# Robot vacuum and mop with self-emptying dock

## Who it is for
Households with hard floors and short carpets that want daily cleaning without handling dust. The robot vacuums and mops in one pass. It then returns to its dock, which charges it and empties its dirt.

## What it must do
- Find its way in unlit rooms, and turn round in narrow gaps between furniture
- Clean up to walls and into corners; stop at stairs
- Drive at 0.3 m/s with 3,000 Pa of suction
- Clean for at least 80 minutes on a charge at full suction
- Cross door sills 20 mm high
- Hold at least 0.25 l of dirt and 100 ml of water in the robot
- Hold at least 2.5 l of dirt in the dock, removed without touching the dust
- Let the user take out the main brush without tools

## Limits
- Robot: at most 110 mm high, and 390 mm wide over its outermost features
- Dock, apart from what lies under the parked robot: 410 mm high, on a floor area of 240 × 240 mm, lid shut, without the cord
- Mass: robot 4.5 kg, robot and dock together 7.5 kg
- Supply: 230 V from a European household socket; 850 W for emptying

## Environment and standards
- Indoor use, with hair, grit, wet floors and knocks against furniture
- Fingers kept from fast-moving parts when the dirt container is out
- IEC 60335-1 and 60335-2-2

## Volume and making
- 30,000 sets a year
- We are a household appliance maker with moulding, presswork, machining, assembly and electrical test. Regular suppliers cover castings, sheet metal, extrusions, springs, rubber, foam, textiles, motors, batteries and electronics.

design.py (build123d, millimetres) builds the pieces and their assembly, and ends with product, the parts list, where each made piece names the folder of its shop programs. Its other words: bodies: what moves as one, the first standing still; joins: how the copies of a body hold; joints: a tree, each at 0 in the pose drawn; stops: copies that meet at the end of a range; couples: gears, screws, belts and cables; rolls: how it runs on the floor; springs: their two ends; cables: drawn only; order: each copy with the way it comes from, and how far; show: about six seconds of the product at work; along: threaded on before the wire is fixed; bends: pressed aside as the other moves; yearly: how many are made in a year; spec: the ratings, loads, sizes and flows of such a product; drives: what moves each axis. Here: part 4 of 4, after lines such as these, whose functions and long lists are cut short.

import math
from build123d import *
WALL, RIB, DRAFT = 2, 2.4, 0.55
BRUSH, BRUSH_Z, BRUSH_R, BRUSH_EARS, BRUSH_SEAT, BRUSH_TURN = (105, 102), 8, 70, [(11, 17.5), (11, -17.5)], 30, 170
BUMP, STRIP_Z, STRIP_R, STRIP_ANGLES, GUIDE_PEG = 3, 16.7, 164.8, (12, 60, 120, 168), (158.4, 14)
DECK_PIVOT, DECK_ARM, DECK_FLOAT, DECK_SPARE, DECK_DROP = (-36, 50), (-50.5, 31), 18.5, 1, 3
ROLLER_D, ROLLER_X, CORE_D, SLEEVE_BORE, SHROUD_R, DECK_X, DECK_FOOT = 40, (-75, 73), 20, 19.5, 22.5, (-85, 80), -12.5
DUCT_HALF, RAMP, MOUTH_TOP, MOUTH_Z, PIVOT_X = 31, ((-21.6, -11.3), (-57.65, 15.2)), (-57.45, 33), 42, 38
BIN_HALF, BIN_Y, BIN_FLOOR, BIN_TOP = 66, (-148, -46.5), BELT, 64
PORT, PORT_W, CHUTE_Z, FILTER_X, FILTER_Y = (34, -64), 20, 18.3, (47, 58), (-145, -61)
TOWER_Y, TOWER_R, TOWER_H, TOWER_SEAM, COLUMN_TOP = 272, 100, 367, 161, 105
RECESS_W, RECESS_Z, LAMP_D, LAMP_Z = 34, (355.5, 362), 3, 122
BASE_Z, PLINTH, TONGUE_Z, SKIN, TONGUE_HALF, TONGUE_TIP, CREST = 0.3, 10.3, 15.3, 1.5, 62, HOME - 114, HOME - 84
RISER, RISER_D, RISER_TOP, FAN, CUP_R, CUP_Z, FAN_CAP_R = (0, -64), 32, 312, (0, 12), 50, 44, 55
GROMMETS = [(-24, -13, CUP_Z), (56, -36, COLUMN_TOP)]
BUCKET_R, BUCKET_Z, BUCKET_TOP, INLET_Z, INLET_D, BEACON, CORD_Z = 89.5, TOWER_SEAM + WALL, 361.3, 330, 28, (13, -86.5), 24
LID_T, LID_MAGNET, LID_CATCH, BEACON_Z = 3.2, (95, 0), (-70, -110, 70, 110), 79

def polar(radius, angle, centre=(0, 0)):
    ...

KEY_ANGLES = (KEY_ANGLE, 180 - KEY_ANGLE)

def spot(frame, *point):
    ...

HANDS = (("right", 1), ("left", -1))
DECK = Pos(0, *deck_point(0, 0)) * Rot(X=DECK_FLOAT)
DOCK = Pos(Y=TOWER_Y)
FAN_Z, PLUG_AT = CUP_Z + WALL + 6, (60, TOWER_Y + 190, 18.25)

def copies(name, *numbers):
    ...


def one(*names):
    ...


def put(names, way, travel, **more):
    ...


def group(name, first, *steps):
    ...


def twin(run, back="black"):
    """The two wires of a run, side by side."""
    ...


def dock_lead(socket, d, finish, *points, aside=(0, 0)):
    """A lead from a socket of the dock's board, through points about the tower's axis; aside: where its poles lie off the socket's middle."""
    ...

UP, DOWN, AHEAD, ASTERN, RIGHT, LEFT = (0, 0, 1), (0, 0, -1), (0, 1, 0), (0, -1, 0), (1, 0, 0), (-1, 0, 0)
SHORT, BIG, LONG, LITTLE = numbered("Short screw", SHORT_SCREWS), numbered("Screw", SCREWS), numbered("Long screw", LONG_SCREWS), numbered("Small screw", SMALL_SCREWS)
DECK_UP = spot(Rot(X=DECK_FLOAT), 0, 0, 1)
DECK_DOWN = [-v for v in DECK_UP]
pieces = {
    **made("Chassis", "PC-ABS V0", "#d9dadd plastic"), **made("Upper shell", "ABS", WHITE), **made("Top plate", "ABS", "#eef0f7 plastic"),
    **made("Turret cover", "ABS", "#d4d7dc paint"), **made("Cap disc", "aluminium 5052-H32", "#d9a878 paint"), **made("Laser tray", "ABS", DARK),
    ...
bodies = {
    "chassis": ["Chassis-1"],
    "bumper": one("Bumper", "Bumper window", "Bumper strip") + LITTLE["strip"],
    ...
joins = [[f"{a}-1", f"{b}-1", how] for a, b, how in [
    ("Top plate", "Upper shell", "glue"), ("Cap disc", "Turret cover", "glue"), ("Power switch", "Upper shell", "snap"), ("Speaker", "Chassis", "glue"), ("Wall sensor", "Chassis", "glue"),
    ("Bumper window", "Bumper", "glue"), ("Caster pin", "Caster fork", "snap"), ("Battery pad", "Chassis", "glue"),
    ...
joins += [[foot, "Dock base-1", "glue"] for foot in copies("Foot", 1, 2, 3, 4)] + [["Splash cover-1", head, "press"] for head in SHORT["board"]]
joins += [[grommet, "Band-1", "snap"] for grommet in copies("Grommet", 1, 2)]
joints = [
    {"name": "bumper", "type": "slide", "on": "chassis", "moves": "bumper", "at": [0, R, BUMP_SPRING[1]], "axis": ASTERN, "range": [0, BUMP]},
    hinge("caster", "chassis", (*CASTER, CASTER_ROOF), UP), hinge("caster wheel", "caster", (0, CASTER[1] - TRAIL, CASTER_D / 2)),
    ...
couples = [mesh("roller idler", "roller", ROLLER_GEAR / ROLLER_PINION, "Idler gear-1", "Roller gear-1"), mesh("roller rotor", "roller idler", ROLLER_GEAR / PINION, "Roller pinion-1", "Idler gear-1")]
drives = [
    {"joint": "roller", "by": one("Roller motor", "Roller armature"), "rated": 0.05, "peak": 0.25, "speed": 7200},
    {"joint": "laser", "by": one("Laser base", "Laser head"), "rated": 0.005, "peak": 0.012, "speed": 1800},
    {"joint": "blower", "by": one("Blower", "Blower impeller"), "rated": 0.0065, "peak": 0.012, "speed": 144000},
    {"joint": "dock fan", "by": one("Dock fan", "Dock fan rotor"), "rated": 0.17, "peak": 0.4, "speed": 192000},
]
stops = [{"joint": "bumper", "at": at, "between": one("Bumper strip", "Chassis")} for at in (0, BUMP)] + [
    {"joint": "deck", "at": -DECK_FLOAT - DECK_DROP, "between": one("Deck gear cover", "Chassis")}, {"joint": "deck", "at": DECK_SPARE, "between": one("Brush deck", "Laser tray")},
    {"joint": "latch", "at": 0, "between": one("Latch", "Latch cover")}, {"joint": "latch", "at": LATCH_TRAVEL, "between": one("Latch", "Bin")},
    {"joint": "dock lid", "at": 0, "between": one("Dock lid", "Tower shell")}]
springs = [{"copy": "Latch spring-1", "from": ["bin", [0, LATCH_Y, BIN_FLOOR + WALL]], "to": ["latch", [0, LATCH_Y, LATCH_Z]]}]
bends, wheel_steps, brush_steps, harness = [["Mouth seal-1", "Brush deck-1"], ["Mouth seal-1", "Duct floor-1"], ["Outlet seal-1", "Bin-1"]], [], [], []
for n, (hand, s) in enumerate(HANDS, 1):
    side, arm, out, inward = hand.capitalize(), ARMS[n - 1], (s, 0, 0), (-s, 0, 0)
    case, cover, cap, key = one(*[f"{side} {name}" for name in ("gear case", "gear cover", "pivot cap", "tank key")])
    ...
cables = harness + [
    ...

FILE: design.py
    *twin(dock_lead("fan", 3.5, "brown", (10, -9, 36), (16, -22, 39), (4, -40, 40), (-34, -48, 42), (-62, -34, 42), (-62, -18, 40), (-42, -15, 38), (-29, -13.5, 37.5), (*GROMMETS[0][:2], CUP_Z - 2),
                    (*GROMMETS[0][:2], CUP_Z + 5), (*GROMMETS[0][:2], FAN_Z + 9)), "blue"),
    dock_lead("beacon", 2, "blue", (35, -41, 36), (48, -62, 38), (52, -66, 62), (42, -68, 88), (30, -72, 74), (26, -78, 50), (12, -83, 46), (3, -84, 56), (3, -84, BEACON_Z - 14)),
    *twin(dock_lead("lamp", 2, "red", (64, -9, 35), (79, 14, 39), (76, 42, 50), (71, 47, 72), (77, 30, 87), (75, 0, 91), (61, -27, 93), (55, -35, 101), (55, -35, 112), (46, -50, 121), (34, -72, 122),
                    (14, -85, 122), (0, -91.8, LAMP_Z))),
    *twin(dock_lead("lid", 2, "white", (68, -20, 34), (86, 8, 34), (83, 42, 47), (77, 49, 74), (85, 30, 92), (82, -2, 96), (66, -29, 96), (56.5, -36.5, 101), (56.5, -36.5, 112), (64, -39, 120), (76, -40, 124),
                    (88, -22, 134), (93, 0, 148), (93.3, 0, 160), (93.3, 0, 175), (93.6, 0, 210), (94, 0, 270), (94, 0, BUCKET_TOP - 19), aside=(0, -1))),
]

order = [
    {"put": ["Chassis-1"]}, put(copies("Charging pad", 1, 2) + copies("Port seal", 1, 2) + copies("Tank magnet", 1, 2), DOWN, 20), put("Battery pad-1", DOWN, 45),
    put(copies("Drop sensor", 1, 2, 3, 4), UP, 65), put(LITTLE["sensors"], UP, 60),
    group("caster wheel", "Caster wheel-1", put("Caster pin-1", RIGHT, 25)), group("caster", "Caster fork-1", put("@caster wheel", DOWN, 20)),
    put("@caster", DOWN, 47), put("Caster washer-1", UP, 35), put(BIG["caster"], UP, 45),
    group("roller", "Roller tube-1", put("Roller sleeve-1", RIGHT, 160), put("Drive plug-1", RIGHT, 15), put("Idle plug-1", LEFT, 15), put("Roller pin-1", LEFT, 15), put("Bearing cap-1", LEFT, 15)),
    group("deck", "Brush deck-1", put(one("Idler pin", "Roller bush"), RIGHT, 20), {"put": one("Roller motor", "Roller armature"), "path": [[-7.5, 0, 0], [0, 0, 45]]}, put(copies("Roller motor screw", 1, 2), RIGHT, 20),
          put("Roller pinion-1", RIGHT, 15), put("Idler gear-1", RIGHT, 15), put("Roller gear-1", RIGHT, 25), put("Deck gear cover-1", RIGHT, 12), put(LITTLE["deck"], RIGHT, 12),
          put("Duct floor-1", DECK_DOWN, 45)),
    put("@deck", UP, 70), *wheel_steps, put(BIG["caps"], UP, 35),
    *[put([f"Microswitch-{n}", f"Switch lever-{n}"], UP, 40) for n in (1, 2, 3, 4)], put(copies("Wheel spring", 1, 2), UP, 20), put(BIG["springs"], UP, 20),
    *[put([f"Brush gearmotor-{n}", f"Brush shaft-{n}"], UP, 70) for n in (1, 2)], put(BIG["brush drives"], UP, 60),
    group("blower duct", "Blower duct-1", put("Outlet seal-1", LEFT, 10)), put("@blower duct", UP, 55),
    group("blower", one("Blower", "Blower impeller"), put("Blower gasket-1", DOWN, 10)), put("@blower", UP, 35), put(BIG["blower"], UP, 40), put("Exhaust foam-1", RIGHT, 25),
    put(one("Pump", "Speaker"), UP, 55), put(LITTLE["pump"], UP, 50), put("Wall sensor-1", RIGHT, 25),
    put("Laser tray-1", UP, 35), put(BIG["tray"], UP, 25), put(one("Laser base", "Laser head"), UP, 25), put("Turret cover-1", UP, 30), put(LONG["turret"], UP, 40),
    put("Main board-1", UP, 45), put(SHORT["board"], UP, 50), put("Splash cover-1", UP, 40),
    group("bin lid", "Bin lid-1", put(["Bin seal-1", *copies("Bin magnet", 3, 4)], DOWN, 15)),
    group("bin", "Bin-1", put(copies("Flap", 1, 2), DOWN, 10), put("Mouth seal-1", AHEAD, 10), put("Mouth flap-1", ASTERN, 20),
          put(one("Filter", "Latch spring") + copies("Bin magnet", 1, 2), UP, 45), put("Latch-1", UP, 25), put("Latch cover-1", UP, 10), put(LITTLE["latch"], UP, 15), put("@bin lid", UP, 20)),
    put("@bin", ASTERN, 140),
    put("Upper shell-1", UP, 85), put(BIG["shell"], DOWN, 80), put("Power switch-1", RIGHT, 25), put("Top plate-1", UP, 25), put("Cap disc-1", UP, 5),
    put(copies("Bumper spring", 1, 2), AHEAD, 30), group("bumper", "Bumper-1", put("Bumper window-1", AHEAD, 10)), put("@bumper", AHEAD, 175),
    put("Bumper strip-1", DOWN, 25), put(LITTLE["strip"], DOWN, 25),
    put("Battery pack-1", DOWN, 55), put("Battery door-1", DOWN, 20), put(BIG["door"], DOWN, 30),
    # Roller and guard go into the finished robot from below, as its user changes them
    {"put": ["@roller"], "path": [[-5, 0, 0], [60 * v for v in DECK_DOWN]]}, group("guard", "Brush guard-1", put("Scraper-1", DECK_UP, 20)),
    {"put": ["@guard"], "turn": {"at": spot(DECK, 0, SHROUD_R + 1.1, DECK_FOOT + WALL + 0.1), "axis": RIGHT, "angle": 12}, "path": [[0, 2.8, 0.85], [0, 0, -7], [0, -4, -2], [0, 0, -35]]},
    *brush_steps, put(LITTLE["brushes"], DOWN, 15),
    group("tank", "Tank-1", *[{"put": [f"{hand.capitalize()} tank key-1"], "path": [[*polar(-2, angle), 0], [0, 0, 25]]} for (hand, _), angle in zip(HANDS, KEY_ANGLES)],
          put("Tank lid-1", UP, 25), put(copies("Tank magnet", 3, 4) + copies("Water seal", 1, 2) + one("Filler plug", "Vent patch"), UP, 10), put("Drip foil-1", DOWN, 10), put("Mop cloth-1", DOWN, 10)),
    put("@tank", ASTERN, 160),
    group("fan", one("Dock fan", "Dock fan rotor"), put("Exhaust filter-1", DOWN, 70), put("Fan gasket-1", UP, 15)),
    group("dock lid", "Dock lid-1", put(["Lid seal-1", *copies("Lid magnet", 1, 2, 3, 4, 5)], DOWN, 20)),
    group("bag chamber", "Bag chamber-1", put("Lid sensor-1", RIGHT, 10), put(["Motor filter-1", *copies("Catch magnet", 1, 2, 3, 4)], UP, 205)),
    group("tower", "Band-1", put(copies("Grommet", 1, 2), UP, 125), put("Indicator-1", AHEAD, 6), put("Beacon-1", DOWN, 60), put(BIG["beacon"], DOWN, 65), put("Fan mount-1", UP, 125),
          put("@fan", UP, 120), put("Riser seal-1", UP, 10), put("Tower shell-1", UP, 20), put("@bag chamber", UP, 225), put(LONG["chamber"], UP, 215)),
    group("dock", "Dock base-1", put(copies("Dock contact", 1, 2), DOWN, 20), put(LITTLE["contacts"], DOWN, 20), put("Duct cover-1", DOWN, 10), put(LITTLE["duct cover"], DOWN, 12),
          put(copies("Foot", 1, 2, 3, 4), DOWN, 10), put(one("Power supply", "Dock board"), UP, 85), put(BIG["dock boards"], UP, 90), put("Column-1", UP, 95), put("Cord grip-1", AHEAD, 20),
          put("Mains plug-1", AHEAD, 20), put("@tower", UP, 150), put(BIG["column"], DOWN, 110), put("Riser-1", UP, 360),
          put("Bag inlet-1", UP, 70), put(one("Dust bag", "Bag collar"), UP, 200), put("@dock lid", UP, 20)),
    put("@dock", AHEAD, 290),
]


def cleaning(turns):
    return {"laser": 360 * turns, "right brush": 240 * turns, "left brush": -240 * turns, "roller": -540 * turns, "blower": 720 * turns}


product = {
    "name": "Robot vacuum and mop with self-emptying dock",
    "yearly": 30000,
    "pieces": pieces, "bodies": bodies, "joins": joins, "joints": joints, "couples": couples, "drives": drives, "stops": stops, "springs": springs, "bends": bends,
    "rolls": {"along": ASTERN, "wheels": [["right wheel", "Tyre-1"], ["left wheel", "Tyre-2"], ["caster wheel", "Caster wheel-1"]]},
    "cables": cables,
    "order": order,
    "show": [
        {"move": {"roll": 20, "dock": 20, "caster": 180, "laser": 120}, "seconds": 0.4},
        {"move": {"roll": 300, "dock": 300, "laser": 720}, "seconds": 1.2},
        {"move": {"deck": -DECK_FLOAT, "roll": 520, "dock": 520, **cleaning(3)}, "seconds": 1.2},
        {"move": {"roll": 500, "dock": 500, "caster": 360, **cleaning(3.5)}, "seconds": 0.3},
        {"move": {"roll": 300, "dock": 300, **cleaning(6)}, "seconds": 1.5, "steady": True},
        {"move": {"deck": 0, "bumper": BUMP}, "seconds": 0.3},
        {"move": {"roll": 0, "dock": 0, "laser": 2880, "bumper": 0}, "seconds": 1.5},
        {"move": {"dock fan": 1440}, "seconds": 0.4, "steady": True},
        {"move": {"dock lid": 90}, "seconds": 0.7},
        {"move": {"dock lid": 0}, "seconds": 0.6},
    ],
    "spec": {"grams": 6400, "size": [2 * (BRUSH[0] + BRUSH_R), None, TOWER_H], "volts": 230, "watts": 850,
             "flows": [{"of": "air", "in": [*PORT, TONGUE_Z - 3], "out": spot(DOCK, *RISER, INLET_Z), "bore": 10},
                       {"of": "air", "in": spot(DECK, 0, -SHROUD_R - 4, -3), "out": [0, BIN_Y[1] - 1, MOUTH_Z], "bore": 10}]},
}
